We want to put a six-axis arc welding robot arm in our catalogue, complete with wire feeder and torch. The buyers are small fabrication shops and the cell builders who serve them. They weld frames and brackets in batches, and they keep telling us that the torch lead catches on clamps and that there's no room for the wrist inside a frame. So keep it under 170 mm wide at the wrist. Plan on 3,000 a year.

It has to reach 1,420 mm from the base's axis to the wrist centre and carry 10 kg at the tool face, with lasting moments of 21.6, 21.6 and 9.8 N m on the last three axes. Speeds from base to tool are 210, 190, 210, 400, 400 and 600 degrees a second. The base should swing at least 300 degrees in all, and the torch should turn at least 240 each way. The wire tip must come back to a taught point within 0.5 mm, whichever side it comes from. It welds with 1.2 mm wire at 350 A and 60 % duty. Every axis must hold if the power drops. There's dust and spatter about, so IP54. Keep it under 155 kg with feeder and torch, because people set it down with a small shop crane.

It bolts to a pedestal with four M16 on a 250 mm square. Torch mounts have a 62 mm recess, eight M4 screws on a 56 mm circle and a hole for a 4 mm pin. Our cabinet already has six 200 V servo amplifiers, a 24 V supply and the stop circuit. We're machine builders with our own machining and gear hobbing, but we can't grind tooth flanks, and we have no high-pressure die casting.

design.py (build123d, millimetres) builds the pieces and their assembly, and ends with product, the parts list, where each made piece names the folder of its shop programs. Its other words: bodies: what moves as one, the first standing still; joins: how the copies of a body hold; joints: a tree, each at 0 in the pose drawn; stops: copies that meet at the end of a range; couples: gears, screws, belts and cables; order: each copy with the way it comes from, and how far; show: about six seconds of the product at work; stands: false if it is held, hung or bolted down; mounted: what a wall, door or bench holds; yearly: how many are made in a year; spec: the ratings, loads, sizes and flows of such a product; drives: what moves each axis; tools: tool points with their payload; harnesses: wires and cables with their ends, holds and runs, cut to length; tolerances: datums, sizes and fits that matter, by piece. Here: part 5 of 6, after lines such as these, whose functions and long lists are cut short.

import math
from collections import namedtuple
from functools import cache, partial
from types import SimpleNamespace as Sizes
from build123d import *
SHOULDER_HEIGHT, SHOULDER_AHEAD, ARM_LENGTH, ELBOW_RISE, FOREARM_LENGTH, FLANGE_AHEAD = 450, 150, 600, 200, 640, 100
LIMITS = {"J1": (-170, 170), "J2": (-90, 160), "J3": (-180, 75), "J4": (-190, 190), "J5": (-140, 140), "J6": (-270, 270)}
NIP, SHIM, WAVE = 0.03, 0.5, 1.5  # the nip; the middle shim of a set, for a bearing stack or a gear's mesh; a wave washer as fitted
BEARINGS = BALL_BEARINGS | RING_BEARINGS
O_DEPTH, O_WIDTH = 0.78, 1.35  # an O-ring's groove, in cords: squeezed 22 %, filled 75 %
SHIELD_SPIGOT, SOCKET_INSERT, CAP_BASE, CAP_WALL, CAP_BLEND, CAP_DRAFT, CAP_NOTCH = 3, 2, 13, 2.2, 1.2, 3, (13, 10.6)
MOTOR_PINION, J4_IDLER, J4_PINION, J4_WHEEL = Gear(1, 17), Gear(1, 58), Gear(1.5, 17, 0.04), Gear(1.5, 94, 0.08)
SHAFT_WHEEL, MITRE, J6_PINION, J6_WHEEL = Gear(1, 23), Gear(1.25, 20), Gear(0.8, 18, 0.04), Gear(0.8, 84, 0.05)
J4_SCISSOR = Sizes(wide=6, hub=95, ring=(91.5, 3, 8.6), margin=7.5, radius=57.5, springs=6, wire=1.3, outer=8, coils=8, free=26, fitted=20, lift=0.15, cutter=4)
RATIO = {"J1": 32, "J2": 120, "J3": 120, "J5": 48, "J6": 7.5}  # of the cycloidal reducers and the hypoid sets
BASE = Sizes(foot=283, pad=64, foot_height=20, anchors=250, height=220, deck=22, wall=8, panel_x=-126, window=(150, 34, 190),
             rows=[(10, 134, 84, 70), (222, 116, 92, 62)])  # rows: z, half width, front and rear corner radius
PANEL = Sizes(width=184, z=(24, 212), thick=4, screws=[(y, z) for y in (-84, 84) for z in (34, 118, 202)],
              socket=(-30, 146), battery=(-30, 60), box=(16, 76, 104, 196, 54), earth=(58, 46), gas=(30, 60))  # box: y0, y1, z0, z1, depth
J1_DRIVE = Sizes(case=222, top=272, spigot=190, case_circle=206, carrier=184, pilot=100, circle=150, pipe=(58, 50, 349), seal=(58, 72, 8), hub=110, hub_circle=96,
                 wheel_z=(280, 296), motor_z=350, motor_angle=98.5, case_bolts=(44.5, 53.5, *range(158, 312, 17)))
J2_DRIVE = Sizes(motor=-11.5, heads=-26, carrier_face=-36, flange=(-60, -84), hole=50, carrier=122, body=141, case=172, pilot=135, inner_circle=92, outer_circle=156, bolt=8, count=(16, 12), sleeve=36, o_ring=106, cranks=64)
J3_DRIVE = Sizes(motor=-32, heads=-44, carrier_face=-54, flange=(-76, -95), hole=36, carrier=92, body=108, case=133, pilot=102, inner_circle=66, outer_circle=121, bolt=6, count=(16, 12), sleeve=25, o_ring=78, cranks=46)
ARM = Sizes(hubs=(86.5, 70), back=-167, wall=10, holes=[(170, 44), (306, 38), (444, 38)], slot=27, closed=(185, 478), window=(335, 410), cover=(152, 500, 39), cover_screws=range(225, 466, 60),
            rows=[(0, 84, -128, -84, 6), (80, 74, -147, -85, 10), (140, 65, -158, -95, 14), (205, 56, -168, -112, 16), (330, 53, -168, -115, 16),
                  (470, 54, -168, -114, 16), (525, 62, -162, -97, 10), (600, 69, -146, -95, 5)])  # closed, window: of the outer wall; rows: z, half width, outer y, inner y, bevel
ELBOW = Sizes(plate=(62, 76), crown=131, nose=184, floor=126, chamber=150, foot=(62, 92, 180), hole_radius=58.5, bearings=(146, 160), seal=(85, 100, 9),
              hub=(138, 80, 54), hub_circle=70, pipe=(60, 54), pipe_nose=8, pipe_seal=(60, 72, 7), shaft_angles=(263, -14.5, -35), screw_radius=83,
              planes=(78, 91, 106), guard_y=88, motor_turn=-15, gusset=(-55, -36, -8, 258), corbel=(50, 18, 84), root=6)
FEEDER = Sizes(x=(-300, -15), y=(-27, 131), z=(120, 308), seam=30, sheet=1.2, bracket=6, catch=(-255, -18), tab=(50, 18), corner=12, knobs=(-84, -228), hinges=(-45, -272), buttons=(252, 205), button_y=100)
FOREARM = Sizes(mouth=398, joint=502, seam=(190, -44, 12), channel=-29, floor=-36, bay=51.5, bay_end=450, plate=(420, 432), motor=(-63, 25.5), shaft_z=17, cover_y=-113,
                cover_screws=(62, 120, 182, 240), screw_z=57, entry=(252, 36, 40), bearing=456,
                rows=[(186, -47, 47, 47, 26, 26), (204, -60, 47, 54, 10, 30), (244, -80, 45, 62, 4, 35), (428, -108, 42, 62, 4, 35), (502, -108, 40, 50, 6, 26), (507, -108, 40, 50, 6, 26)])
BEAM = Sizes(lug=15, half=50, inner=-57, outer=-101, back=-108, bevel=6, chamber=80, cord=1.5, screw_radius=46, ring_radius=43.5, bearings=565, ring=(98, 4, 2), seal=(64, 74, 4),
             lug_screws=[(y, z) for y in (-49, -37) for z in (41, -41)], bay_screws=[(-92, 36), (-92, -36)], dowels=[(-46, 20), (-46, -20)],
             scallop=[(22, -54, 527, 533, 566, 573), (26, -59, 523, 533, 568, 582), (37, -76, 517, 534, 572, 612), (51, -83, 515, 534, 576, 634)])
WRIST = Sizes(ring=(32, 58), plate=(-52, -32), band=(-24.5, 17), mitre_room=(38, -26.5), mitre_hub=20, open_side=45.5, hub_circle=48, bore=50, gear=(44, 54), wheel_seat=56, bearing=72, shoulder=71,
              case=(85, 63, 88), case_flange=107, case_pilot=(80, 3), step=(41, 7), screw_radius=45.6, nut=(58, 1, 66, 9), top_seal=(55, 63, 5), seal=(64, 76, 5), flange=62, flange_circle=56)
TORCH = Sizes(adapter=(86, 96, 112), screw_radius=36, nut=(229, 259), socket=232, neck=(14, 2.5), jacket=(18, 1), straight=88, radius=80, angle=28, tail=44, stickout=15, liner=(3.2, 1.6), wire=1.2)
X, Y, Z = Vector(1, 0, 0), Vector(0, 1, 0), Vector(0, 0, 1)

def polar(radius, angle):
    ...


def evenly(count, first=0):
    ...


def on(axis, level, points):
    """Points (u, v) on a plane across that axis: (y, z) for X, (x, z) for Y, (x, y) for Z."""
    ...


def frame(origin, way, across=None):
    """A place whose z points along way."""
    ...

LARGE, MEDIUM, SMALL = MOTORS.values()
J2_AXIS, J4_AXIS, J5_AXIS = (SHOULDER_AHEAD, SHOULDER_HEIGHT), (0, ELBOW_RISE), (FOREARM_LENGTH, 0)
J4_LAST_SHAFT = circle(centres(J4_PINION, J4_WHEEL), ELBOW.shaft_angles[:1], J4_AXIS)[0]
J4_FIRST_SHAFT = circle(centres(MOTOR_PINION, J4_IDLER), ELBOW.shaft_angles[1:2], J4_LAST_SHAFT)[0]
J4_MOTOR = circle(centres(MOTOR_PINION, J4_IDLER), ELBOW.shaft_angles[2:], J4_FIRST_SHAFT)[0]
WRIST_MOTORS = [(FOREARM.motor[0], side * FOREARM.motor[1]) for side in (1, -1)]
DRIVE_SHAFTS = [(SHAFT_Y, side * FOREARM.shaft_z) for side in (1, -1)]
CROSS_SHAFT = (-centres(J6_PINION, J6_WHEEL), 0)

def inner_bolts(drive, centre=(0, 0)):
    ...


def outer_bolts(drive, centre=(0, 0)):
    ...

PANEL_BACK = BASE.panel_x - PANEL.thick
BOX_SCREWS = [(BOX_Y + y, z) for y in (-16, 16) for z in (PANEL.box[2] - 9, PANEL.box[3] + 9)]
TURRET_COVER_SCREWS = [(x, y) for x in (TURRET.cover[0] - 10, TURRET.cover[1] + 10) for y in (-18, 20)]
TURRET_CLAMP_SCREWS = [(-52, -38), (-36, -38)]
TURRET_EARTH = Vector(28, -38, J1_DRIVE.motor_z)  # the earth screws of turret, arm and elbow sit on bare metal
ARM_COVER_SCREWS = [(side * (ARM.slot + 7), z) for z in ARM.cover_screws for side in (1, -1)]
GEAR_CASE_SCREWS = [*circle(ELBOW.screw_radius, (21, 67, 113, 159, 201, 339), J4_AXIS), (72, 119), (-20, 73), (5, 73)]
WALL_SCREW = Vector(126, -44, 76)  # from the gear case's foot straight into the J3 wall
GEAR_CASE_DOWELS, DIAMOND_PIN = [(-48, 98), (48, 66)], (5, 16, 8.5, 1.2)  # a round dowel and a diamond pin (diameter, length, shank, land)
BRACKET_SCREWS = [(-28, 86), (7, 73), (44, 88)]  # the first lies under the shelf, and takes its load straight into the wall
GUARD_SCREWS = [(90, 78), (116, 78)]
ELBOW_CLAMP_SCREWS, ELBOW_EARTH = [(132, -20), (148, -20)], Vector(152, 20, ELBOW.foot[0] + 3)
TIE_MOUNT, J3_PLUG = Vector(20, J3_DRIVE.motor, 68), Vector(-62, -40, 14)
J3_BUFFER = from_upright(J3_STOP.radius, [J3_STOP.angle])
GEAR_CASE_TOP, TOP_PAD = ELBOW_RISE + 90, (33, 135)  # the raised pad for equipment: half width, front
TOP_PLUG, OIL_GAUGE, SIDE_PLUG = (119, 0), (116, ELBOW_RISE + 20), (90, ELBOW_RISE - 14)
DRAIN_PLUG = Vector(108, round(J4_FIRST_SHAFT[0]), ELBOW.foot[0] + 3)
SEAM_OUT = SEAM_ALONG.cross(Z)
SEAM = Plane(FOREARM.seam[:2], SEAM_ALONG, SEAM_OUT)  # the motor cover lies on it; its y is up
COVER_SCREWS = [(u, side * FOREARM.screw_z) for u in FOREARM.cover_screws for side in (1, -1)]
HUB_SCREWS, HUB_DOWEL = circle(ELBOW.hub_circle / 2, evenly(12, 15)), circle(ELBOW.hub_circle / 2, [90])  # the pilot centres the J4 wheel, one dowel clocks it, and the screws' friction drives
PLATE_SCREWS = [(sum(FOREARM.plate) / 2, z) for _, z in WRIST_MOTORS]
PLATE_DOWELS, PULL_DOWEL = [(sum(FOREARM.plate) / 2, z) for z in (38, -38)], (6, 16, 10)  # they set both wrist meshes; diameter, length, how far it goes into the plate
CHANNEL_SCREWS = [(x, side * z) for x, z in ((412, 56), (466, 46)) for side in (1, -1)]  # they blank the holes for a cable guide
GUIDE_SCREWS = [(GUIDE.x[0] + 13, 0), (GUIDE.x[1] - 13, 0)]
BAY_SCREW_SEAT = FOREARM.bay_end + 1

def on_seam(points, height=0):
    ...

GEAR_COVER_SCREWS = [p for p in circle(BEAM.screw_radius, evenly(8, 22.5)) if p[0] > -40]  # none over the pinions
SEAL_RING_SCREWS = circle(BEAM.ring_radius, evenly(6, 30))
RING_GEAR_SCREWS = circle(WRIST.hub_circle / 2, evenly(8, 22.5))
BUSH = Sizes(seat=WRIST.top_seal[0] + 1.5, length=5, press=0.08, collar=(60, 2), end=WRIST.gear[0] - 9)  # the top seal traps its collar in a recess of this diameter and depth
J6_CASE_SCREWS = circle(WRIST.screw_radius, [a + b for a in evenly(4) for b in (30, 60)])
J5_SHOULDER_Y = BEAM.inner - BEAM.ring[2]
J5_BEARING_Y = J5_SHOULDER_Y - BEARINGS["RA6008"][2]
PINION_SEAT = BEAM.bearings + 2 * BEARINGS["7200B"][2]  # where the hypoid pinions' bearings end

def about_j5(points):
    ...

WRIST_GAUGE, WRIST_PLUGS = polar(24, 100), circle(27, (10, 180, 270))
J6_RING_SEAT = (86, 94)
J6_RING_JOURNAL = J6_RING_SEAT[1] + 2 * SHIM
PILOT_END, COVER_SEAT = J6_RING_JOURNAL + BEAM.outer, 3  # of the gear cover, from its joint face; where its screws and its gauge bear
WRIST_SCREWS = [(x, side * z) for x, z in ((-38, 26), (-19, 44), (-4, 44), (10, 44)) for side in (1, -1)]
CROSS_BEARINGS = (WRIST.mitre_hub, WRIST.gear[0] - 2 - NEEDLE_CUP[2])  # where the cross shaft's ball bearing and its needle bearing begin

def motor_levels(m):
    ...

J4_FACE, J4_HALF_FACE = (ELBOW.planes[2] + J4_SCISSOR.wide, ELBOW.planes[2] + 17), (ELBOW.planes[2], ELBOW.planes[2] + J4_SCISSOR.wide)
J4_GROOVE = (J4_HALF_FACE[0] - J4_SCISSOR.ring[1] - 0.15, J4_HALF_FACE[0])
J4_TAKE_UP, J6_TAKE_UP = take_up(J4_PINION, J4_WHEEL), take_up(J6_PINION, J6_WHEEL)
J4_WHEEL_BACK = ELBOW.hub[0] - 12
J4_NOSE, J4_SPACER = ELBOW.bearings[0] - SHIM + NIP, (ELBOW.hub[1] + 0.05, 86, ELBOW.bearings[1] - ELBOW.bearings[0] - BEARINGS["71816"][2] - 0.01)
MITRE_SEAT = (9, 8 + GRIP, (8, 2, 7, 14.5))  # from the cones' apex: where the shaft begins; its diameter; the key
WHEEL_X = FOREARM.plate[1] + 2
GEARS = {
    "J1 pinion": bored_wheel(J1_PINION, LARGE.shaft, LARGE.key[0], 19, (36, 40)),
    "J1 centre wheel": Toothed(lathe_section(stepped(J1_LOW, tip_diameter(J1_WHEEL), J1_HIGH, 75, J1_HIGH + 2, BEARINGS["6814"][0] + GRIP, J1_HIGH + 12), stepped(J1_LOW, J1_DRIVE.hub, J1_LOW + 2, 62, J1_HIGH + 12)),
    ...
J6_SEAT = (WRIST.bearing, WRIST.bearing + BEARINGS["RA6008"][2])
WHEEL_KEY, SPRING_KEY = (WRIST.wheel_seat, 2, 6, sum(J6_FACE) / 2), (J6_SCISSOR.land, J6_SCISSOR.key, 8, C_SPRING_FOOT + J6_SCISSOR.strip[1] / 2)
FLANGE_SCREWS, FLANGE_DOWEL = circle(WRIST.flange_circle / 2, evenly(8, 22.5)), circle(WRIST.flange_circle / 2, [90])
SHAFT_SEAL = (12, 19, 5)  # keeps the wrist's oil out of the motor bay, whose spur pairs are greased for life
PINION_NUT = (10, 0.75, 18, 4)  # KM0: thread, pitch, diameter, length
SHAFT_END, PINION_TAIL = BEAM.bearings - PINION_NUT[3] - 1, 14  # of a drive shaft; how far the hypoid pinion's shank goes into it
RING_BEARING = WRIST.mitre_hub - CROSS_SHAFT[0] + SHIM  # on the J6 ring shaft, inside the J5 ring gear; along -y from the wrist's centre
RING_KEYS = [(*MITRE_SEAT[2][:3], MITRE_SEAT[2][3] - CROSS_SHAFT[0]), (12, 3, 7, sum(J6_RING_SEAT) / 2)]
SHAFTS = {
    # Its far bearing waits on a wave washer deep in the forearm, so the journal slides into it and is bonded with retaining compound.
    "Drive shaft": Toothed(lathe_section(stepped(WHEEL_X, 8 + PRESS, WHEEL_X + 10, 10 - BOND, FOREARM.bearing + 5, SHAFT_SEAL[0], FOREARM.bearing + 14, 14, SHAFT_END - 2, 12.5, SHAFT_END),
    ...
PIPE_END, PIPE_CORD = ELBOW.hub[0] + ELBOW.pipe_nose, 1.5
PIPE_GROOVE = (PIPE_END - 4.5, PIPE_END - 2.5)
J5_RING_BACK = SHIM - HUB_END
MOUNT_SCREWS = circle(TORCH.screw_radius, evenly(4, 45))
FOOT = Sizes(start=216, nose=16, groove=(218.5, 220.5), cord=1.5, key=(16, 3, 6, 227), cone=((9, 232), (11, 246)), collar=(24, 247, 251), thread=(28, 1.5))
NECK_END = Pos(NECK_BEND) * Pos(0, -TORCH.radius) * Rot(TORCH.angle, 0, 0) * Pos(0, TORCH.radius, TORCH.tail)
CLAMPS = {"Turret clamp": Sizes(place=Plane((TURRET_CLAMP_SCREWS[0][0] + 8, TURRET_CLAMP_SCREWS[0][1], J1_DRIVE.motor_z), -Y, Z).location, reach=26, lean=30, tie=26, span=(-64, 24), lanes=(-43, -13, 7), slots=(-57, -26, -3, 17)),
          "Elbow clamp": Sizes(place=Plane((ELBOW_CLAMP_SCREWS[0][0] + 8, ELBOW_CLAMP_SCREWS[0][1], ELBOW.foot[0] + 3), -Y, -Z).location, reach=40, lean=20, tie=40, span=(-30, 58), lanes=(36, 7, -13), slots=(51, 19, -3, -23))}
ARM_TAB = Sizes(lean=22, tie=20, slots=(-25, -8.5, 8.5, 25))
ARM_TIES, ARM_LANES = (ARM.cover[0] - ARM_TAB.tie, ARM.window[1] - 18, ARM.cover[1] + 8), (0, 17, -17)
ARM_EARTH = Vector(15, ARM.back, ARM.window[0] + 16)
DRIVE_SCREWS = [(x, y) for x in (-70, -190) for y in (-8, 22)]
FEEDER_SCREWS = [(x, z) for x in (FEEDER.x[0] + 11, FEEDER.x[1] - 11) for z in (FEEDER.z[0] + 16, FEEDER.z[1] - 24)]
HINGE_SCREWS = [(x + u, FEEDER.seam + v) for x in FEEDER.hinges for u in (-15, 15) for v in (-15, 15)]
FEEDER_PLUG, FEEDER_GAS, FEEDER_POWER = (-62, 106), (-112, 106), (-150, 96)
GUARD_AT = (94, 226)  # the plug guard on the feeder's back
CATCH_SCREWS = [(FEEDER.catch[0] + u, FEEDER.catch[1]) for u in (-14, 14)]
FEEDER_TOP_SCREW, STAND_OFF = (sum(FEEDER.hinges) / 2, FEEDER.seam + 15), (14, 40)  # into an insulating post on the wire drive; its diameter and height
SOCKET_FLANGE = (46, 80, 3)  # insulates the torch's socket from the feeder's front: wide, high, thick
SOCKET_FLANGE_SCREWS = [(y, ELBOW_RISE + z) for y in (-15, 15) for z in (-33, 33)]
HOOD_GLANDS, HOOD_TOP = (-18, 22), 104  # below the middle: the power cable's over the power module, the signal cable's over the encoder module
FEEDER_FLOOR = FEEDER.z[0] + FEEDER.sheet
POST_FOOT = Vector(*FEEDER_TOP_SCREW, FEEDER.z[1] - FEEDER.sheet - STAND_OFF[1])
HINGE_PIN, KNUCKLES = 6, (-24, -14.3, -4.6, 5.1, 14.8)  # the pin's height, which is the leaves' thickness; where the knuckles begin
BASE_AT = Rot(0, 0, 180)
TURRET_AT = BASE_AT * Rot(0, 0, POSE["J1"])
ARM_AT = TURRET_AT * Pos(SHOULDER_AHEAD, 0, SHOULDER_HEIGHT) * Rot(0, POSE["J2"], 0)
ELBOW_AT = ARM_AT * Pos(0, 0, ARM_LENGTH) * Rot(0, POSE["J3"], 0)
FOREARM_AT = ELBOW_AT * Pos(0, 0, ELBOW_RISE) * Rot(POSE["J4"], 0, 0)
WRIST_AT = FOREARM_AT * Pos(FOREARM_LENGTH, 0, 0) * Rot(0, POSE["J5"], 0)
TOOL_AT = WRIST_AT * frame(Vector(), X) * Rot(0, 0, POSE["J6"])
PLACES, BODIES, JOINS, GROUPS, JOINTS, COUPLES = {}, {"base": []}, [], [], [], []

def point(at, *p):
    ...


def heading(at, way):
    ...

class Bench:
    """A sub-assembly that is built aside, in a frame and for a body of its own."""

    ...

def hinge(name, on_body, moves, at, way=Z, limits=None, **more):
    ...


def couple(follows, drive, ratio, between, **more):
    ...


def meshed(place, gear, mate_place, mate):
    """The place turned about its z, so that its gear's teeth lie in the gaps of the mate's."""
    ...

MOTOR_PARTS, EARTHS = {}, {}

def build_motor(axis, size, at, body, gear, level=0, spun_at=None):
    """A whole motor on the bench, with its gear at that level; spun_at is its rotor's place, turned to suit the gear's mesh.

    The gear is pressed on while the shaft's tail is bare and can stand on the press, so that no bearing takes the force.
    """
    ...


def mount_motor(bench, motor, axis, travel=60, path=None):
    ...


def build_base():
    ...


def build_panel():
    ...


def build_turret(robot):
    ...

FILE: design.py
def reducer_joint(axis, d, size, wall, arm, centre):
    """The reducer's case is screwed to the lower arm; its carrier goes on the wall that holds the motor, and its input gear goes in with the motor."""
    at = wall.at * frame(on(Y, d.motor, [centre])[0], -Y, -Z if axis == "J2" else -X)
    local = arm.at.inverse() * at
    on_arm = Plane(local.position, X, -Y).location
    unit = Bench(f"{axis} reducer", arm.at, arm.body)
    case, _ = unit.step([unit.copy(f"{axis} reducer case", on_arm), unit.copy(f"{axis} reducer carrier", local, wall.body)])
    unit.o_ring(d.pilot, 2, Vector(0, d.flange[1], local.position.Z), -Y, sunk=True)
    unit.o_ring(d.o_ring, 2, Vector(0, d.carrier_face, local.position.Z), Y, sunk=True, body=wall.body)
    arm.mount(unit, Y, 20)
    arm.screws(d.bolt, {8: 40, 6: 30}[d.bolt], Y, on(Y, d.flange[0], outer_bolts(d, (0, local.position.Z))))
    arm.put("Grease plug", frame(Vector(0, d.flange[1] - 20, local.position.Z), -Y), -Y, 20)
    motor, gear = build_motor(axis, size, at, wall.body, f"{axis} reducer input")
    couple(f"{axis} rotor", axis, RATIO[axis], [gear, case], unit=True)
    return motor


def build_j4_drive(elbow):
    """Gear case with the forearm's hub, the three spur stages and the motor; all in the elbow's frame."""
    case = Bench("gear case", ELBOW_AT, "elbow")
    casting = case.put("Gear case")
    along = lambda centre, x=0: frame(on(X, x, [centre])[0], X)
    turning = ELBOW_AT.inverse() * FOREARM_AT * frame(Vector(), X)
    case.bearing("71816", turning * Pos(0, 0, ELBOW.bearings[0]), -X, 90, "Forearm-1", casting, inner="forearm")
    case.put("J4 spacer", turning * Pos(0, 0, ELBOW.bearings[1] - J4_SPACER[2]), X, 35, "forearm")
    case.bearing("71816", turning * Pos(0, 0, ELBOW.bearings[1]), X, 30, "Forearm-1", casting, inner="forearm")
    case.seal(ELBOW.seal, frame(on(X, ELBOW.nose, [J4_AXIS])[0], -X), X, casting)
    case.mount(build_forearm(), X, 70)
    case.shim(ELBOW.hub[1], J4_SPACER[1], turning * Pos(0, 0, ELBOW.bearings[0] - SHIM), -X, 90, "forearm")
    pair = Bench("J4 scissor pair", ELBOW_AT * turning, "forearm")
    wheel = pair.put("J4 wheel")
    lying = frame(Vector(J4_SCISSOR.radius, -J4_SCISSOR.fitted / 2, J4_FACE[0]), Y)
    pair.step([pair.copy("Scissor spring", Rot(0, 0, angle) * lying) for angle in evenly(J4_SCISSOR.springs)], -Z, 20)
    pair.put("J4 scissor half", Rot(0, 0, J4_TAKE_UP), -Z, 20)
    pair.put("Retaining ring", Pos(0, 0, J4_GROOVE[0]), -Z, 10, join=(wheel, "snap"))
    case.mount(pair, -X, 90)
    pipe = Bench("J4 pipe", ELBOW_AT * turning, "forearm")
    pipe.put("J4 pipe")
    pipe.o_ring(57.5, PIPE_CORD, Z * (sum(PIPE_GROOVE) / 2 - O_DEPTH * PIPE_CORD / 2), Z)
    case.mount(pipe, -X, 90)
    case.screws(5, 30, -X, [(turning * Pos(*p, J4_WHEEL_BACK - 5)).position for p in HUB_SCREWS], body="forearm")
    last = meshed(along(J4_LAST_SHAFT), J4_PINION, turning, J4_WHEEL)
    first = meshed(along(J4_FIRST_SHAFT), MOTOR_PINION, last, J4_IDLER)
    copies = {}
    for name, place in (("last", last), ("first", first)):
        ring, _ = case.bearing("6900", place * Pos(0, 0, ELBOW.floor + 1), -X, 70, housing=casting, inner=f"J4 {name} shaft")
        JOINS.append([ring, f"J4 {name} shaft-1", "glue"])
    for name, place, plane in (("last", last, ELBOW.planes[1]), ("first", first, ELBOW.planes[0])):
        body = f"J4 {name} shaft"
        shaft = Bench(body, ELBOW_AT * place, body)
        pinion = shaft.put(body)
        shaft.key(Pos(), *GEARS[body].keyseats[0], pinion)
        copies[name] = pinion, shaft.put("J4 idler wheel", Pos(0, 0, plane), -Z, 40, join=(pinion, "press"))
        case.mount(shaft, -X, 80)
        hinge(body, "elbow", body, shaft.at * Pos(0, 0, plane))
    for name, place in (("last", last), ("first", first)):
        case.bearing("6900", place * Pos(0, 0, ELBOW.plate[1] - 7), -X, 15, copies[name][0], "Elbow housing-1", inner=f"J4 {name} shaft")
    dowel, diamond = on(X, ELBOW.plate[1] + DIAMOND_PIN[2], GEAR_CASE_DOWELS)
    case.dowels(*DIAMOND_PIN[:2], -X, [dowel], casting)
    case.put("Diamond pin", frame(diamond, -X, (dowel - diamond).normalized()), -X, DIAMOND_PIN[1] + 3, join=(casting, "press"))
    case.put("Oil plug", Pos(*TOP_PLUG, GEAR_CASE_TOP), Z, 12)
    case.put("Oil plug", frame(DRAIN_PLUG, -Z), -Z, 12)
    case.put("Oil plug", frame(on(Y, 85.5, [SIDE_PLUG])[0], Y), Y, 12)
    case.put("Oil gauge", frame(on(Y, 88, [OIL_GAUGE])[0], Y), Y, 12)
    elbow.seal(ELBOW.pipe_seal, along(J4_AXIS, ELBOW.plate[1] - 9), X, "Elbow housing-1")
    elbow.mount(case, X, 40)
    elbow.screws(6, 30, -X, on(X, ELBOW.plate[0], GEAR_CASE_SCREWS))
    elbow.screws(8, 70, X, [WALL_SCREW], sunk=50)
    elbow.put("Tie mount", frame(TIE_MOUNT, Y, -X), Y, 10)
    elbow.screws(4, 8, Y, [TIE_MOUNT + Y * 3])
    at = ELBOW_AT * frame(on(X, ELBOW.plate[0], [J4_MOTOR])[0], X, Y) * Rot(0, 0, ELBOW.motor_turn)
    motor, pinion = build_motor("J4", "Small", at, "elbow", "Motor pinion", ELBOW.planes[0] - 1.5 - ELBOW.plate[0], meshed(at, MOTOR_PINION, ELBOW_AT * first, J4_IDLER))
    mount_motor(elbow, motor, "J4", 35)
    elbow.put("J4 pipe liner", turning, -X, 160, "forearm", ("J4 pipe-1", "press"))
    hinge("J4", "elbow", "forearm", FOREARM_AT * Pos(ELBOW.bearings[1], 0, 0), X, LIMITS["J4"])
    couple("J4 last shaft", "J4", -J4_WHEEL.teeth / J4_PINION.teeth, [copies["last"][0], wheel])
    couple("J4 first shaft", "J4 last shaft", -J4_IDLER.teeth / MOTOR_PINION.teeth, [copies["first"][0], copies["last"][1]])
    couple("J4 rotor", "J4 first shaft", -J4_IDLER.teeth / MOTOR_PINION.teeth, [pinion, copies["first"][1]])


def build_wrist():
    """Wrist housing with the J6 cross shaft and the tool flange; and, aside, the J5 ring gear with the J6 ring shaft in it."""
    wrist = Bench("wrist housing", WRIST_AT, "wrist")
    housing = wrist.put("Wrist housing")
    tool = WRIST_AT.inverse() * TOOL_AT
    cross = meshed(frame(on(X, 0, [CROSS_SHAFT])[0], X), J6_PINION, tool, J6_WHEEL)
    wrist.put("Needle bearing", cross * Pos(0, 0, CROSS_BEARINGS[1]), X, 30, join=(housing, "press"))
    shaft = wrist.put("J6 cross shaft", cross, X, 60, "J6 cross shaft")
    wrist.bearing("688", cross * Pos(0, 0, CROSS_BEARINGS[0]), -X, 85, shaft, housing, inner="J6 cross shaft")
    wrist.key(cross, *MITRE_SEAT[2], shaft, "J6 cross shaft", [Plane(cross).x_dir * 1.5, -X * 75])
    driven = wrist.put("Mitre gear", cross, body="J6 cross shaft", join=(shaft, "press"), path=[-X * 14.5, -Y * 45])
    wrist.put("Sealing cap", frame(on(X, -45, [CROSS_SHAFT])[0], -X), -X, 15, join=(housing, "press"))
    wrist.put("Wrist bush", frame(X * (BUSH.end - BUSH.collar[1]), -X), X, 35, join=(housing, "press"))
    wrist.seal(WRIST.top_seal, frame(X * (WRIST.gear[0] - 4 - WRIST.top_seal[2]), X), X, housing)
    wrist.screws(3, 6, Y, on(Y, WRIST.plate[1] - 3, WRIST_SCREWS))
    spindle = Bench("tool flange", TOOL_AT, "tool")
    flange = spindle.put("Tool flange")
    spindle.dowels(4, 10, Z, on(Z, FLANGE_AHEAD - 5.5, FLANGE_DOWEL), flange)
    rings = spindle.bearing("RA6008", Pos(0, 0, J6_SEAT[0]), -Z, 55, flange, outer="wrist")
    spindle.put("J6 lock nut", way=-Z, travel=45)
    spindle.put("C spring", way=-Z, travel=35)
    spindle.key(Pos(), *SPRING_KEY, flange)
    spindle.put("J6 scissor half", Rot(0, 0, -J6_TAKE_UP), -Z, 35)
    spindle.key(Pos(), *WHEEL_KEY, flange)
    wheel = spindle.put("J6 wheel", Pos(0, 0, WRIST.gear[0]), -Z, 25, join=(flange, "press"))
    head = Bench("J6 case", WRIST_AT * frame(Vector(), X), "wrist")
    case = head.put("J6 case")
    head.mount(spindle, -Z, 50)
    JOINS.append([rings[1], case, "press"])
    head.shim(WRIST.shoulder, BEARINGS["RA6008"][1], Pos(0, 0, J6_SEAT[0] - SHIM), -Z, 45)
    head.put("Clamp ring", way=-Z, travel=45)
    head.seal(WRIST.seal, frame(Z * WRIST.case[2], -Z), Z, case)
    wrist.mount(head, X, 35)
    wrist.screws(3, 12, X, on(X, WRIST.case[1], J6_CASE_SCREWS))
    tooth = Plane(cross).x_dir  # the mitre pair meshes where +x and -y meet
    lag = math.degrees(math.atan2(tooth.Z, -tooth.Y))
    ring = Bench("J6 ring shaft", WRIST_AT * frame(Vector(), -Y) * Rot(0, 0, lag + 180 / MITRE.teeth), "J6 ring")
    ring_shaft = ring.put("J6 ring shaft")
    ring.bearing("6804", Pos(0, 0, RING_BEARING), -Z, 30, ring_shaft, "J5 ring gear-1", outer="wrist")
    ring.shim(8, 14, Pos(0, 0, RING_BEARING - SHIM), -Z, 15)
    ring.shim(12, 18, Pos(0, 0, J6_RING_SEAT[0] - SHIM), Z, 20)
    for seat_sizes in RING_KEYS:
        ring.key(Pos(), *seat_sizes, ring_shaft)
    driver = ring.put("Mitre gear", Pos(0, 0, -CROSS_SHAFT[0]), -Z, 20, join=(ring_shaft, "press"))
    carrier = Bench("J5 ring gear", WRIST_AT * frame(Vector(), -Y), "wrist")
    carrier.put("J5 ring gear")
    carrier.mount(ring, -Z, 45)
    wrist.put("J5 wear sleeve", frame(Y * (WRIST.plate[0] - 0.2), -Y), -Y, 55, join=(housing, "press"))
    hinge("J6", "wrist", "tool", TOOL_AT * Pos(0, 0, sum(J6_SEAT) / 2), Z, LIMITS["J6"])
    hinge("J6 cross shaft", "wrist", "J6 cross shaft", WRIST_AT * cross * Pos(0, 0, CROSS_BEARINGS[1]))
    hinge("J6 ring", "wrist", "J6 ring", ring.at * Pos(0, 0, RING_BEARING + 3))
    couple("J6 cross shaft", "J6", -J6_WHEEL.teeth / J6_PINION.teeth, [shaft, wheel])
    couple("J6 ring", "J6 cross shaft", -1, [driver, driven])
    return wrist, carrier, FOREARM_AT.inverse() * ring.at, ring_shaft

def build_forearm():
    beam = Bench("side beam", FOREARM_AT, "forearm")
    casting = beam.put("Side beam")
    outward, inward = (lambda y, way=way: frame(on(Y, y, [J5_AXIS])[0], way) for way in (-Y, Y))
    beam.bearing("RA6008", outward(J5_SHOULDER_Y), Y, 20, "Wrist housing-1", casting, inner="wrist")
    beam.shim(WRIST.shoulder, BEARINGS["RA6008"][1], inward(J5_SHOULDER_Y), Y, 10)
    seal_ring = beam.put("Seal ring", inward(BEAM.inner), Y, 10)
    beam.screws(3, 8, Y, on(Y, BEAM.inner + 2, about_j5(SEAL_RING_SCREWS)), "ISO7380")
    beam.seal(BEAM.seal, outward(BEAM.inner + BEAM.seal[2]), Y, seal_ring)
    wrist, carrier, ring_at, ring_shaft = build_wrist()
    beam.mount(wrist, Y, 60)
    on_wrist, rings = FOREARM_AT.inverse() * carrier.at, ["J5 ring gear-1"]
    beam.put("Ring gear shim", on_wrist, -Y, 30, "wrist")
    beam.shim(60, 65, on_wrist * Pos(0, 0, -J5_BEARING_Y), -Y, 30, "wrist")
    beam.mount(carrier, -Y, 50)
    beam.screws(4, 12, -Y, [(on_wrist * Pos(*p, J5_RING_BACK + 3)).position for p in RING_GEAR_SCREWS], body="wrist")
    shafts = []
    for axis, centre in zip(("J5", "J6"), DRIVE_SHAFTS):
        body = f"{axis} drive shaft"
        drive = Bench(body, FOREARM_AT * frame(on(X, 0, [centre])[0], X), body)
        pinion = drive.put(f"{axis} hypoid pinion")
        drive.shim(10, 16, Pos(0, 0, PINION_SEAT), -Z, 45)
        for level in (PINION_SEAT - BEARINGS["7200B"][2], BEAM.bearings):
            drive.bearing("7200B", Pos(0, 0, level), -Z, 45, pinion, casting, outer="forearm")
        drive.put("Pinion nut", Pos(0, 0, BEAM.bearings - PINION_NUT[3]), -Z, 25)
        shaft = drive.put("Drive shaft", way=-Z, travel=20)
        drive.dowels(3, 14, X, on(X, -7, [(0, SHAFT_END - PINION_TAIL / 2)]), shaft)
        drive.key(Pos(), *SHAFTS["Drive shaft"].keyseats[0], shaft)
        beam.mount(drive, -X, 140)
        beam.shim(25, BEARINGS["7200B"][1], frame(on(X, BEAM.bearings - SHIM, [centre])[0], X), -X, 140)
        beam.put("Pinion sleeve", frame(on(X, 0, [centre])[0], X), -X, 140)
        hinge(body, "forearm", body, drive.at * Pos(0, 0, (BEAM.bearings + PINION_SEAT) / 2))
        shafts.append((drive.at, pinion, shaft))
    rings.append(beam.put("J6 ring gear", ring_at, -Y, 30, "J6 ring", (ring_shaft, "glue")))
    for level in (J6_RING_SEAT[1], J6_RING_SEAT[1] + SHIM):
        beam.shim(8, 14, ring_at * Pos(0, 0, level), -Y, 15, "J6 ring")
    cover = Bench("gear cover", FOREARM_AT, "forearm")
    lid = cover.put("Gear cover", outward(BEAM.outer))
    journal, _ = cover.bearing("698", ring_at * Pos(0, 0, J6_RING_JOURNAL), Y, 15, housing=lid, inner="J6 ring")
    JOINS.append([journal, ring_shaft, "glue"])
    beam.o_ring(BEAM.chamber, BEAM.cord, on(Y, BEAM.outer, [J5_AXIS])[0], -Y, sunk=True)
    beam.mount(cover, -Y, 30)
    beam.screws(4, 10, -Y, on(Y, BEAM.outer - COVER_SEAT, about_j5(GEAR_COVER_SCREWS)))
    beam.put("Oil gauge", outward(BEAM.outer) * Pos(*WRIST_GAUGE, COVER_SEAT), -Y, 12)
    beam.step([beam.copy("Oil plug", outward(BEAM.outer) * Pos(*p, COVER_SEAT + 1)) for p in WRIST_PLUGS], -Y, 12)
    forearm = Bench("forearm", FOREARM_AT, "forearm")
    tube = forearm.put("Forearm")
    for axis, (at, _, shaft) in zip(("J5", "J6"), shafts):
        forearm.wave_washer("698", FOREARM_AT.inverse() * at * Pos(0, 0, FOREARM.bearing - WAVE), X, 55)
        journal, _ = forearm.bearing("6800", FOREARM_AT.inverse() * at * Pos(0, 0, FOREARM.bearing), X, 55, inner=f"{axis} drive shaft")
        JOINS.append([journal, shaft, "glue"])
        forearm.seal(SHAFT_SEAL, FOREARM_AT.inverse() * at * Pos(0, 0, FOREARM.bearing + 7), X, tube, 50)
    forearm.put("J4 wear sleeve", frame(X * (FOREARM.rows[0][0] - 0.5), -X), -X, 55, join=(tube, "press"))
    forearm.dowels(6, 16, X, on(X, FOREARM.joint - 8, BEAM.dowels), tube)
    forearm.dowels(5, 16, -X, on(X, ELBOW.hub[0] + 8, HUB_DOWEL), tube)
    forearm.screws(4, 6, Y, on(Y, FOREARM.floor + 4, CHANNEL_SCREWS), "ISO7380")
    forearm.put("Conduit guide", path=[Y * 2, X * 80, Y * 90])
    forearm.screws(4, 14, -Y, on(Y, FOREARM.floor - 0.5, GUIDE_SCREWS), "ISO7380")
    forearm.mount(beam, X, 85)
    forearm.screws(6, 25, X, on(X, FOREARM.joint + BEAM.lug, BEAM.lug_screws), aside=Y * 40)
    forearm.screws(6, 65, -X, on(X, BAY_SCREW_SEAT, BEAM.bay_screws), aside=-Y * 40)
    plate = Bench("wrist motors", FOREARM_AT, "forearm")
    plate.put("Motor plate")
    for axis, centre, (at, hypoid, shaft), ring in zip(("J5", "J6"), WRIST_MOTORS, shafts, rings):
        body = f"{axis} drive shaft"
        wheel = forearm.put("Drive shaft wheel", FOREARM_AT.inverse() * at * Pos(0, 0, WHEEL_X), body=body, join=(shaft, "press"), path=[-X * 14, -Y * 60])
        motor_at = FOREARM_AT * frame(on(X, FOREARM.plate[0], [centre])[0], X, -Y)
        motor, pinion = build_motor(axis, "Small", motor_at, "forearm", "Motor pinion", WHEEL_X - 0.5 - FOREARM.plate[0], meshed(motor_at, MOTOR_PINION, at, SHAFT_WHEEL))
        mount_motor(plate, motor, axis, 30)
        # The J6 ring also rolls on its pinion when J5 moves; the controller cancels this, and it stands under "with" in the drives
        couple(body, {"J5": "J5", "J6": "J6 ring"}[axis], RATIO[axis], [hypoid, ring], unit=True)
        couple(f"{axis} rotor", body, -SHAFT_WHEEL.teeth / MOTOR_PINION.teeth, [pinion, wheel])
    forearm.mount(plate, path=[-X * 13, -Y * 90])
    for spot in on(Y, FOREARM.floor - PULL_DOWEL[2], PLATE_DOWELS):
        pin = forearm.put("Pull dowel", frame(spot, Y), Y, PULL_DOWEL[1] + 3, join=(tube, "press"))
        JOINS.append([pin, "Motor plate-1", "press"])
    forearm.screws(5, 10, Y, on(Y, FOREARM.floor + 4, PLATE_SCREWS))
    hinge("J5", "forearm", "wrist", WRIST_AT * Pos(0, (J5_SHOULDER_Y + J5_BEARING_Y) / 2, 0), Y, LIMITS["J5"])
    return forearm


def build_feeder():
    (x0, x1), top = FEEDER.x, FEEDER.z[1]
    feeder = Bench("feeder", ELBOW_AT, "elbow")
    feeder.put("Feeder chassis")
    for z in FEEDER.buttons:
        feeder.put("Feeder button", frame(Vector(x1, FEEDER.button_y, z), X), X, 30)
        feeder.nut(16, Vector(x1 - FEEDER.sheet, FEEDER.button_y, z), -X)
    for piece, spot in (("Feeder socket", FEEDER_PLUG), ("Welding socket", FEEDER_POWER)):
        feeder.put(piece, frame(Vector(*spot, FEEDER.z[0]), -Z), -Z, 25)
        feeder.nut(16, Vector(*spot, FEEDER_FLOOR), Z)
    feeder.put("Gas valve", Pos(*FEEDER_GAS, FEEDER_FLOOR), Z, 25)
    feeder.nut(10, Vector(*FEEDER_GAS, FEEDER.z[0]), -Z)
    feeder.put("Feeder plug guard", way=-X, travel=10)
    feeder.screws(2.9, 6.5, -X, on(X, x0 - 1.5, [(GUARD_AT[0] + y, GUARD_AT[1] + z) for y in (-16, 16) for z in (-39, 39)]), "TAPPING")
    feeder.put("Wire drive", path=[-X * 20, Z * 200])
    feeder.put("Insulating post", Pos(POST_FOOT), Z, 10)
    feeder.put("Socket flange", frame(Vector(x1, *J4_AXIS), X), X, 20)
    feeder.screws(2.9, 6.5, X, on(X, x1 + SOCKET_FLANGE[2], SOCKET_FLANGE_SCREWS), "TAPPING")
    feeder.put("Lid catch", way=-Y, travel=20)
    feeder.screws(3, 6, -Z, on(Z, FEEDER.z[0], CATCH_SCREWS))
    feeder.put("Wire inlet", frame(Vector(-250, *J4_AXIS), -X), -X, 70)
    lid = Bench("feeder top", ELBOW_AT, "elbow")
    lid.put("Feeder cover")
    for x in FEEDER.hinges:
        lid.step([lid.copy(f"Hinge leaf, {leaf}", Pos(x, FEEDER.seam, top), body) for leaf, body in (("fixed", None), ("moving", "feeder lid"))], Z, 10)
    lid.screws(2.9, 6.5, Z, on(Z, top + 3, [p for p in HINGE_SCREWS if p[1] > FEEDER.seam]), "TAPPING")
    lid.put("Feeder lid", way=-Y, travel=20, body="feeder lid")
    lid.screws(2.9, 6.5, Z, on(Z, top + 3, [p for p in HINGE_SCREWS if p[1] < FEEDER.seam]), "TAPPING", "feeder lid")
    hinge("feeder lid", "elbow", "feeder lid", ELBOW_AT * Pos(FEEDER.hinges[0], FEEDER.seam, top + HINGE_PIN), -X, (0, 180), holds_by="hand")
    return feeder, lid


def build_torch(robot):
    robot.at, robot.body = TOOL_AT, "tool"
    robot.put("Torch adapter", way=Z, travel=15)
    robot.screws(4, 12, Z, on(Z, TORCH.adapter[2] - 5, FLANGE_SCREWS))
    robot.step([robot.copy("Torch mount"), robot.copy("Boot band")], Z, 30)
    robot.screws(5, 20, Z, on(Z, 122, MOUNT_SCREWS), sunk=70)
    torch = Bench("torch", TOOL_AT, "tool")
    neck, out = torch.put("Torch neck"), Plane(NECK_END).z_dir
    foot = torch.put("Neck foot", way=-Z, travel=25, join=(neck, "braze"))
    torch.key(Pos(), *FOOT.key, foot)
    sheath = torch.step([torch.copy("Neck sheath")], along=neck)[0]
    jacket = torch.step([torch.copy("Neck jacket")], along=sheath)[0]
    torch.step([torch.copy("Union nut")], along=jacket)
    torch.put("Nozzle seat", NECK_END, out, 30, join=(jacket, "press"))
    for piece, travel in (("Insulator", 20), ("Tip holder", 35), ("Contact tip", 15), ("Gas nozzle", 100)):
        torch.put(piece, NECK_END, out, travel)
    torch.o_ring(13.5, FOOT.cord, Z * (sum(FOOT.groove) / 2 + O_DEPTH * FOOT.cord / 2), -Z)
    for piece in ("Neck liner", "Welding wire"):
        torch.step([torch.copy(piece)], in_place="threaded")
    robot.mount(torch, Z, 40)


def build_robot():
    robot = Bench("robot", BASE_AT, "base")
    robot.mount(build_base())
    build_turret(robot)
    arm, elbow = Bench("lower arm", ARM_AT, "lower arm"), Bench("elbow", ELBOW_AT, "elbow")
    arm.put("Lower arm")
    j2_motor, j3_motor = reducer_joint("J2", J2_DRIVE, "Large", robot, arm, J2_AXIS), reducer_joint("J3", J3_DRIVE, "Medium", elbow, arm, (0, 0))
    robot.mount(arm, -Y, 40)
    robot.screws(8, 25, Y, on(Y, J2_DRIVE.heads, inner_bolts(J2_DRIVE, J2_AXIS)), "SEMS")
    mount_motor(robot, j2_motor, "J2", 110)
    hinge("J2", "turret", "lower arm", ARM_AT * Pos(0, J2_DRIVE.flange[0], 0), Y, LIMITS["J2"])
    hinge("J3", "lower arm", "elbow", ELBOW_AT * Pos(0, J3_DRIVE.flange[0], 0), Y, LIMITS["J3"])
    robot.put("Turret clamp", CLAMPS["Turret clamp"].place, Z, 20)
    robot.screws(5, 10, Z, on(Z, J1_DRIVE.motor_z + 2, TURRET_CLAMP_SCREWS))
    EARTHS["turret"] = robot.screws(5, 8, Z, [TURRET_EARTH])[0]
    elbow.put("Elbow housing")
    build_j4_drive(elbow)
    elbow.put("Long stop buffer", frame(on(Y, J3_DRIVE.carrier_face, J3_BUFFER)[0], -Y), -Y, 25)
    elbow.put("Feeder bracket", way=-Y, travel=20)
    elbow.screws(8, 20, -Y, on(Y, J3_DRIVE.carrier_face - FEEDER.bracket, BRACKET_SCREWS))
    elbow.put("Elbow clamp", CLAMPS["Elbow clamp"].place, -Z, 20)
    elbow.screws(5, 10, -Z, on(Z, ELBOW.foot[0] + 1, ELBOW_CLAMP_SCREWS))
    EARTHS["elbow"] = elbow.screws(5, 8, -Z, [ELBOW_EARTH])[0]
    elbow.put("Grease plug", frame(J3_PLUG, -X), -X, 12)
    robot.at, robot.body = ELBOW_AT, "elbow"
    robot.mount(elbow, Y, 30)
    robot.screws(6, 20, Y, on(Y, J3_DRIVE.heads, inner_bolts(J3_DRIVE)), "SEMS")
    mount_motor(robot, j3_motor, "J3", 75)
    feeder, lid = build_feeder()
    robot.mount(feeder, Z, 30)
    robot.screws(6, 20, -Z, on(Z, FEEDER.z[0] - FEEDER.bracket, DRIVE_SCREWS))
    robot.put("Torch plug", frame(Vector(FEEDER.x[1], *J4_AXIS), X), path=[X * 17, Z * 120])
    build_torch(robot)
    robot.at, robot.body = BASE_AT, "base"
    panel, box = build_panel()
    robot.mount(panel, -X, 70)
    robot.screws(6, 12, -X, on(X, PANEL_BACK, PANEL.screws))
    robot.mount(box, -X, 20)
    robot.screws(4, 6, -X, on(X, PANEL_BACK - 1.5, BOX_SCREWS))
    plug_at = frame(on(X, BASE.panel_x - PANEL.thick, [PANEL.socket])[0], -X, Y)
    robot.put("Connector hood", plug_at, -X, 40)
    robot.step([robot.copy("Cable gland", plug_at * Pos(0, v, HOOD_TOP)) for v in HOOD_GLANDS], -X, 15)
    robot.at, robot.body = ARM_AT, "lower arm"
    cover = Bench("arm cover", ARM_AT, "lower arm")
    cover.put("Arm cover")
    cover.screws(6, 10, -Y, [ARM_EARTH - Y * 2], "ISO7380")
    EARTHS["arm"] = cover.nut(6, ARM_EARTH, Y)
    robot.mount(cover, -Y, 20)
    robot.screws(6, 10, -Y, on(Y, ARM.back - 2, ARM_COVER_SCREWS))
    robot.at, robot.body = TURRET_AT, "turret"
    robot.put("Turret cover", way=Z, travel=170)
    robot.screws(5, 10, Z, on(Z, J1_DRIVE.motor_z + 1.5, TURRET_COVER_SCREWS))
    robot.at, robot.body = ELBOW_AT, "elbow"
    robot.put("Elbow guard", way=Y, travel=140)
    robot.screws(5, 10, Y, on(Y, ELBOW.guard_y + 1, GUARD_SCREWS))
    robot.mount(lid, Z, 160)
    robot.screws(2.9, 6.5, Y, on(Y, FEEDER.y[1], FEEDER_SCREWS), "TAPPING")
    robot.screws(3, 8, Z, on(Z, FEEDER.z[1], [FEEDER_TOP_SCREW]), "ISO7380")
    robot.at, robot.body = FOREARM_AT, "forearm"
    robot.put("Cable entry", way=-Y, travel=40, join=("Forearm-1", "press"))
    robot.put("Motor cover", SEAM.location, SEAM_OUT, 50)
    robot.screws(4, 12, SEAM_OUT, on_seam(COVER_SCREWS, 5))
    return robot.steps


ORDER = build_robot()


# ================================================================ wiring
# Rails, all from the controller's cabinet through the base's modular connector:
#   six servo amplifiers, 200 V: 9 A to J1 and J2, 4.4 A to J3, 1.6 A to J4, J5 and J6, each to its motor's power plug with its earth;
#   brakes, 24 V, 0.3 to 0.75 A each, through the same plugs: they hold when the cabinet's stop circuit drops them with the amplifiers;
#   encoders, 5 V, 30 mA each, with a twisted RS-485 pair, in screened cables whose screens go to the plugs' shells and the earth stud;
#   6 V from the base's four cells, through their holder's fuse and a core of each encoder's cable, keeps their turn count; a splice in the base
#   joins the cells' minus to all six 0 V cores, so that the loop stays closed when the cabinet's cable is off;
#   wire feeder: motor 42 V 2.4 A, gas valve 24 V 0.25 A, inch and purge buttons and the torch's crash switch, in the feeder's line.
# The connector's power module takes the 18 phases and the feeder's motor, its control module the brakes and the feeder's other five wires, and its screened module only the encoders,
# on a branch of their own. A splice joins the six motors' earth cores to one 4 mm2 lead, which goes to the frame's earth terminal.
# A 4 mm2 earth wire goes from the base's stud to the turret, the lower arm and the elbow; each motor's earth core reaches its case through the shrunk-in stator.
# J1 and J4 twist the harness by 400 and 460 degrees a metre. So power and brakes go in loose fine-stranded wires, the encoders in thin torsion cables,
# and the welding current in five ropes that share one terminal at each end; they are sleeved, and turn in plastic liners.
# The welding source gives 350 A at 60 % duty (270 A without end) through the welding lead and the torch cable.
WELDING_AMPS, WELDING_ROPES, WELDING_ROPE, TORCH_ROPE, WELDING_LINK, EARTH_WIRE = 270, 5, "16 mm2 PTFE flex black", "35 mm2 PTFE flex black", "95 mm2 silicone flex black", "4 mm2 flex green-yellow"
FINE_WIRE, ENCODER_CABLE = 0.34, "6x0.08 screened robot cable"  # mm2 of the brakes' and the feeder's wires
POWER_CORES = (("U", "red"), ("V", "white"), ("W", "black"), ("PE", "green-yellow"), ("BK+", "orange"), ("BK-", "blue"))
ENCODER_CORES = (("+5V", "red", 0.03), ("0V", "black", 0.03), ("A", "green", 0.01), ("B", "yellow", 0.01), ("VBAT", "brown", 0.001), ("PE", "grey", 0))  # by pin; the last is the screen's drain
ENCODER_EXITS = {"J1": -Y, "J2": -X, "J3": -Z, "J4": -Y, "J5": Vector(0, *polar(1, -30)), "J6": Vector(0, *polar(1, 30))}  # of the angled plugs, in the frame of the motor's link
FEEDER_CORES = (("FEED+", "red", 2.4), ("FEED-", "black", 2.4), ("24V", "brown", 0.3), ("VALVE", "blue", 0.25), ("INCH", "white", 0.01), ("PURGE", "yellow", 0.01), ("CRASH", "green", 0.01))
# For each size of motor: the winding's leads and their length; the length of the brake's leads and how far round the case they go; its wires in the harness in mm2.
MOTOR_WIRES = {LARGE.watts: ("AWG18", 75, 110, 140, 2), MEDIUM.watts: ("AWG20", 50, 91, 180, 1), SMALL.watts: ("AWG26", 28, 65, 220, 0.34)}


def end(copy, by, at, spot, out, **more):
    return {"on": copy, "by": by, "at": point(at, *spot), "out": heading(at, out), **{k: heading(at, v) if isinstance(v, Vector) else v for k, v in more.items()}}


def tie(copy, at, spot, along):
    return {"tie": copy, "at": point(at, *spot), "along": heading(at, along)}


def run(start, length, stop, at=None, *spots, cover=None):
    """A free length between two ends or ties, led past the spots."""
    return {"via": [start, length, *(point(at, *spot) for spot in spots), stop], **({"cover": cover} if cover else {})}


def power_net(axis, core):
    return "PE" if core == "PE" else f"{axis} {core}"


def core_amps(m, core):
    return 0 if core == "PE" else round(m.brake[0] / 120, 2) if "BK" in core else m.amps


def welding_end(copy, at, spot, out):
    return end(copy, "screw", at, spot, out, amps=350, mm2=95)


def earth_end(name, thread, at, spot, out, up):
    return end(EARTHS[name], f"ring M{thread}", at, spot, out, row=up)


def motor_leads(axis):
    """Inside the motor: the socket's six leads go to the winding and the brake."""
    parts = MOTOR_PARTS[axis]
    m, z = parts.m, motor_levels(parts.m)
    size, to_winding, to_brake, round_by, _ = MOTOR_WIRES[m.watts]
    ends = {"socket": end(parts.socket, "solder", parts.at, (m.bore / 2 - SOCKET_INSERT, 0, z.socket), -X, row=Y, pitch=m.socket / 8),
            "winding": end(parts.stator, "lead", parts.at, (*polar((m.bore + m.rotor) / 4, 80), -sum(m.stator)), -Z, row=X, pitch=m.socket / 8),
            "brake": end(parts.brake, "solder", parts.at, (*polar(m.brake[0] * 0.43, -round_by), z.brake + m.brake[1]), Z, row=X, pitch=m.socket / 8)}
    wires = [[power_net(axis, core), f"socket.{k}", f"brake.{k - 4}" if k > 4 else f"winding.{k}", f"{'AWG26' if k > 4 else size} PTFE {colour}", core_amps(m, core)] for k, (core, colour) in enumerate(POWER_CORES, 1)]
    along_case = [(*polar(m.bore * 0.41, -angle), z.socket - 1) for angle in range(40, round_by - 20, 20)]
    runs = [run("socket", to_winding, "winding"), {**run("socket", to_brake, "brake", parts.at, *along_case), "dressed": True}]
    return {"name": f"{axis} motor leads", "after": parts.socket, "ends": ends, "runs": runs, "wires": wires}


def clamp_tie(name, at, lane, r):
    clamp = CLAMPS[name]
    return tie(f"{name}-1", at * clamp.place * Pos(clamp.reach, 0, -2) * Rot(0, clamp.lean, 0), (clamp.tie, clamp.lanes[lane], 4 + r), X)


def up_the_arm(name, lane, r, lengths, shoulder, elbow, cover, loops=None):
    """From the turret's post in a loop past J2, through the lower arm or along its cover, and in a loop past J3 to the elbow."""
    across, side = CLAMPS["Turret clamp"].lanes[lane], ARM_LANES[lane]
    tab = Pos(0, ARM.back - 4, ARM.cover[0]) * Rot(-ARM_TAB.lean, 0, 0) * Pos(0, 4, -ARM_TAB.tie)
    on_cover = [tab, *(Pos(0, ARM.back, z) for z in ARM_TIES[1:])]
    names = [f"{name} {place}" for place in ("turret", "low", "middle", "high", "elbow")]
    ties = [clamp_tie("Turret clamp", TURRET_AT, lane, r), *(tie("Arm cover-1", ARM_AT * place, (side, -2 - r if side else r, 0), Z) | {"after": "@arm cover"} for place in on_cover),
            clamp_tie("Elbow clamp", ELBOW_AT, lane, r)]
    if not side:  # inside the arm the middle place is only the branch to the earth stud
        ties[2] = {"at": point(ARM_AT, 0, ARM.back + ARM.wall + 11, ARM_TIES[1]), "along": heading(ARM_AT, Z)}
    return dict(zip(names, ties)), [
        run("turret", lengths[0], names[0], TURRET_AT, ((across - 50) / 2, -40, 486), (across - 44, -55, 410), cover=cover), run(names[0], lengths[1], names[1], TURRET_AT, *shoulder, cover=loops or cover),
        *(run(names[k], ARM_TIES[k] - ARM_TIES[k - 1] + (1 if side or k > 1 else 9), names[k + 1], cover=cover) for k in (1, 2)), run(names[3], lengths[2], names[4], ELBOW_AT, *elbow, cover=loops or cover)]


def harness(name, after, ends, *stretches, **more):
    return {"name": name, "after": after, "ends": ends, "holds": {k: v for holds, _ in stretches for k, v in holds.items()}, "runs": [r for _, runs in stretches for r in runs], **more}


def behind_socket(depth, below):
    """A spot in the base: so far behind the panel's face, and so far below the connector's middle."""
    return PANEL_BACK + depth, PANEL.socket[0], PANEL.socket[1] - below
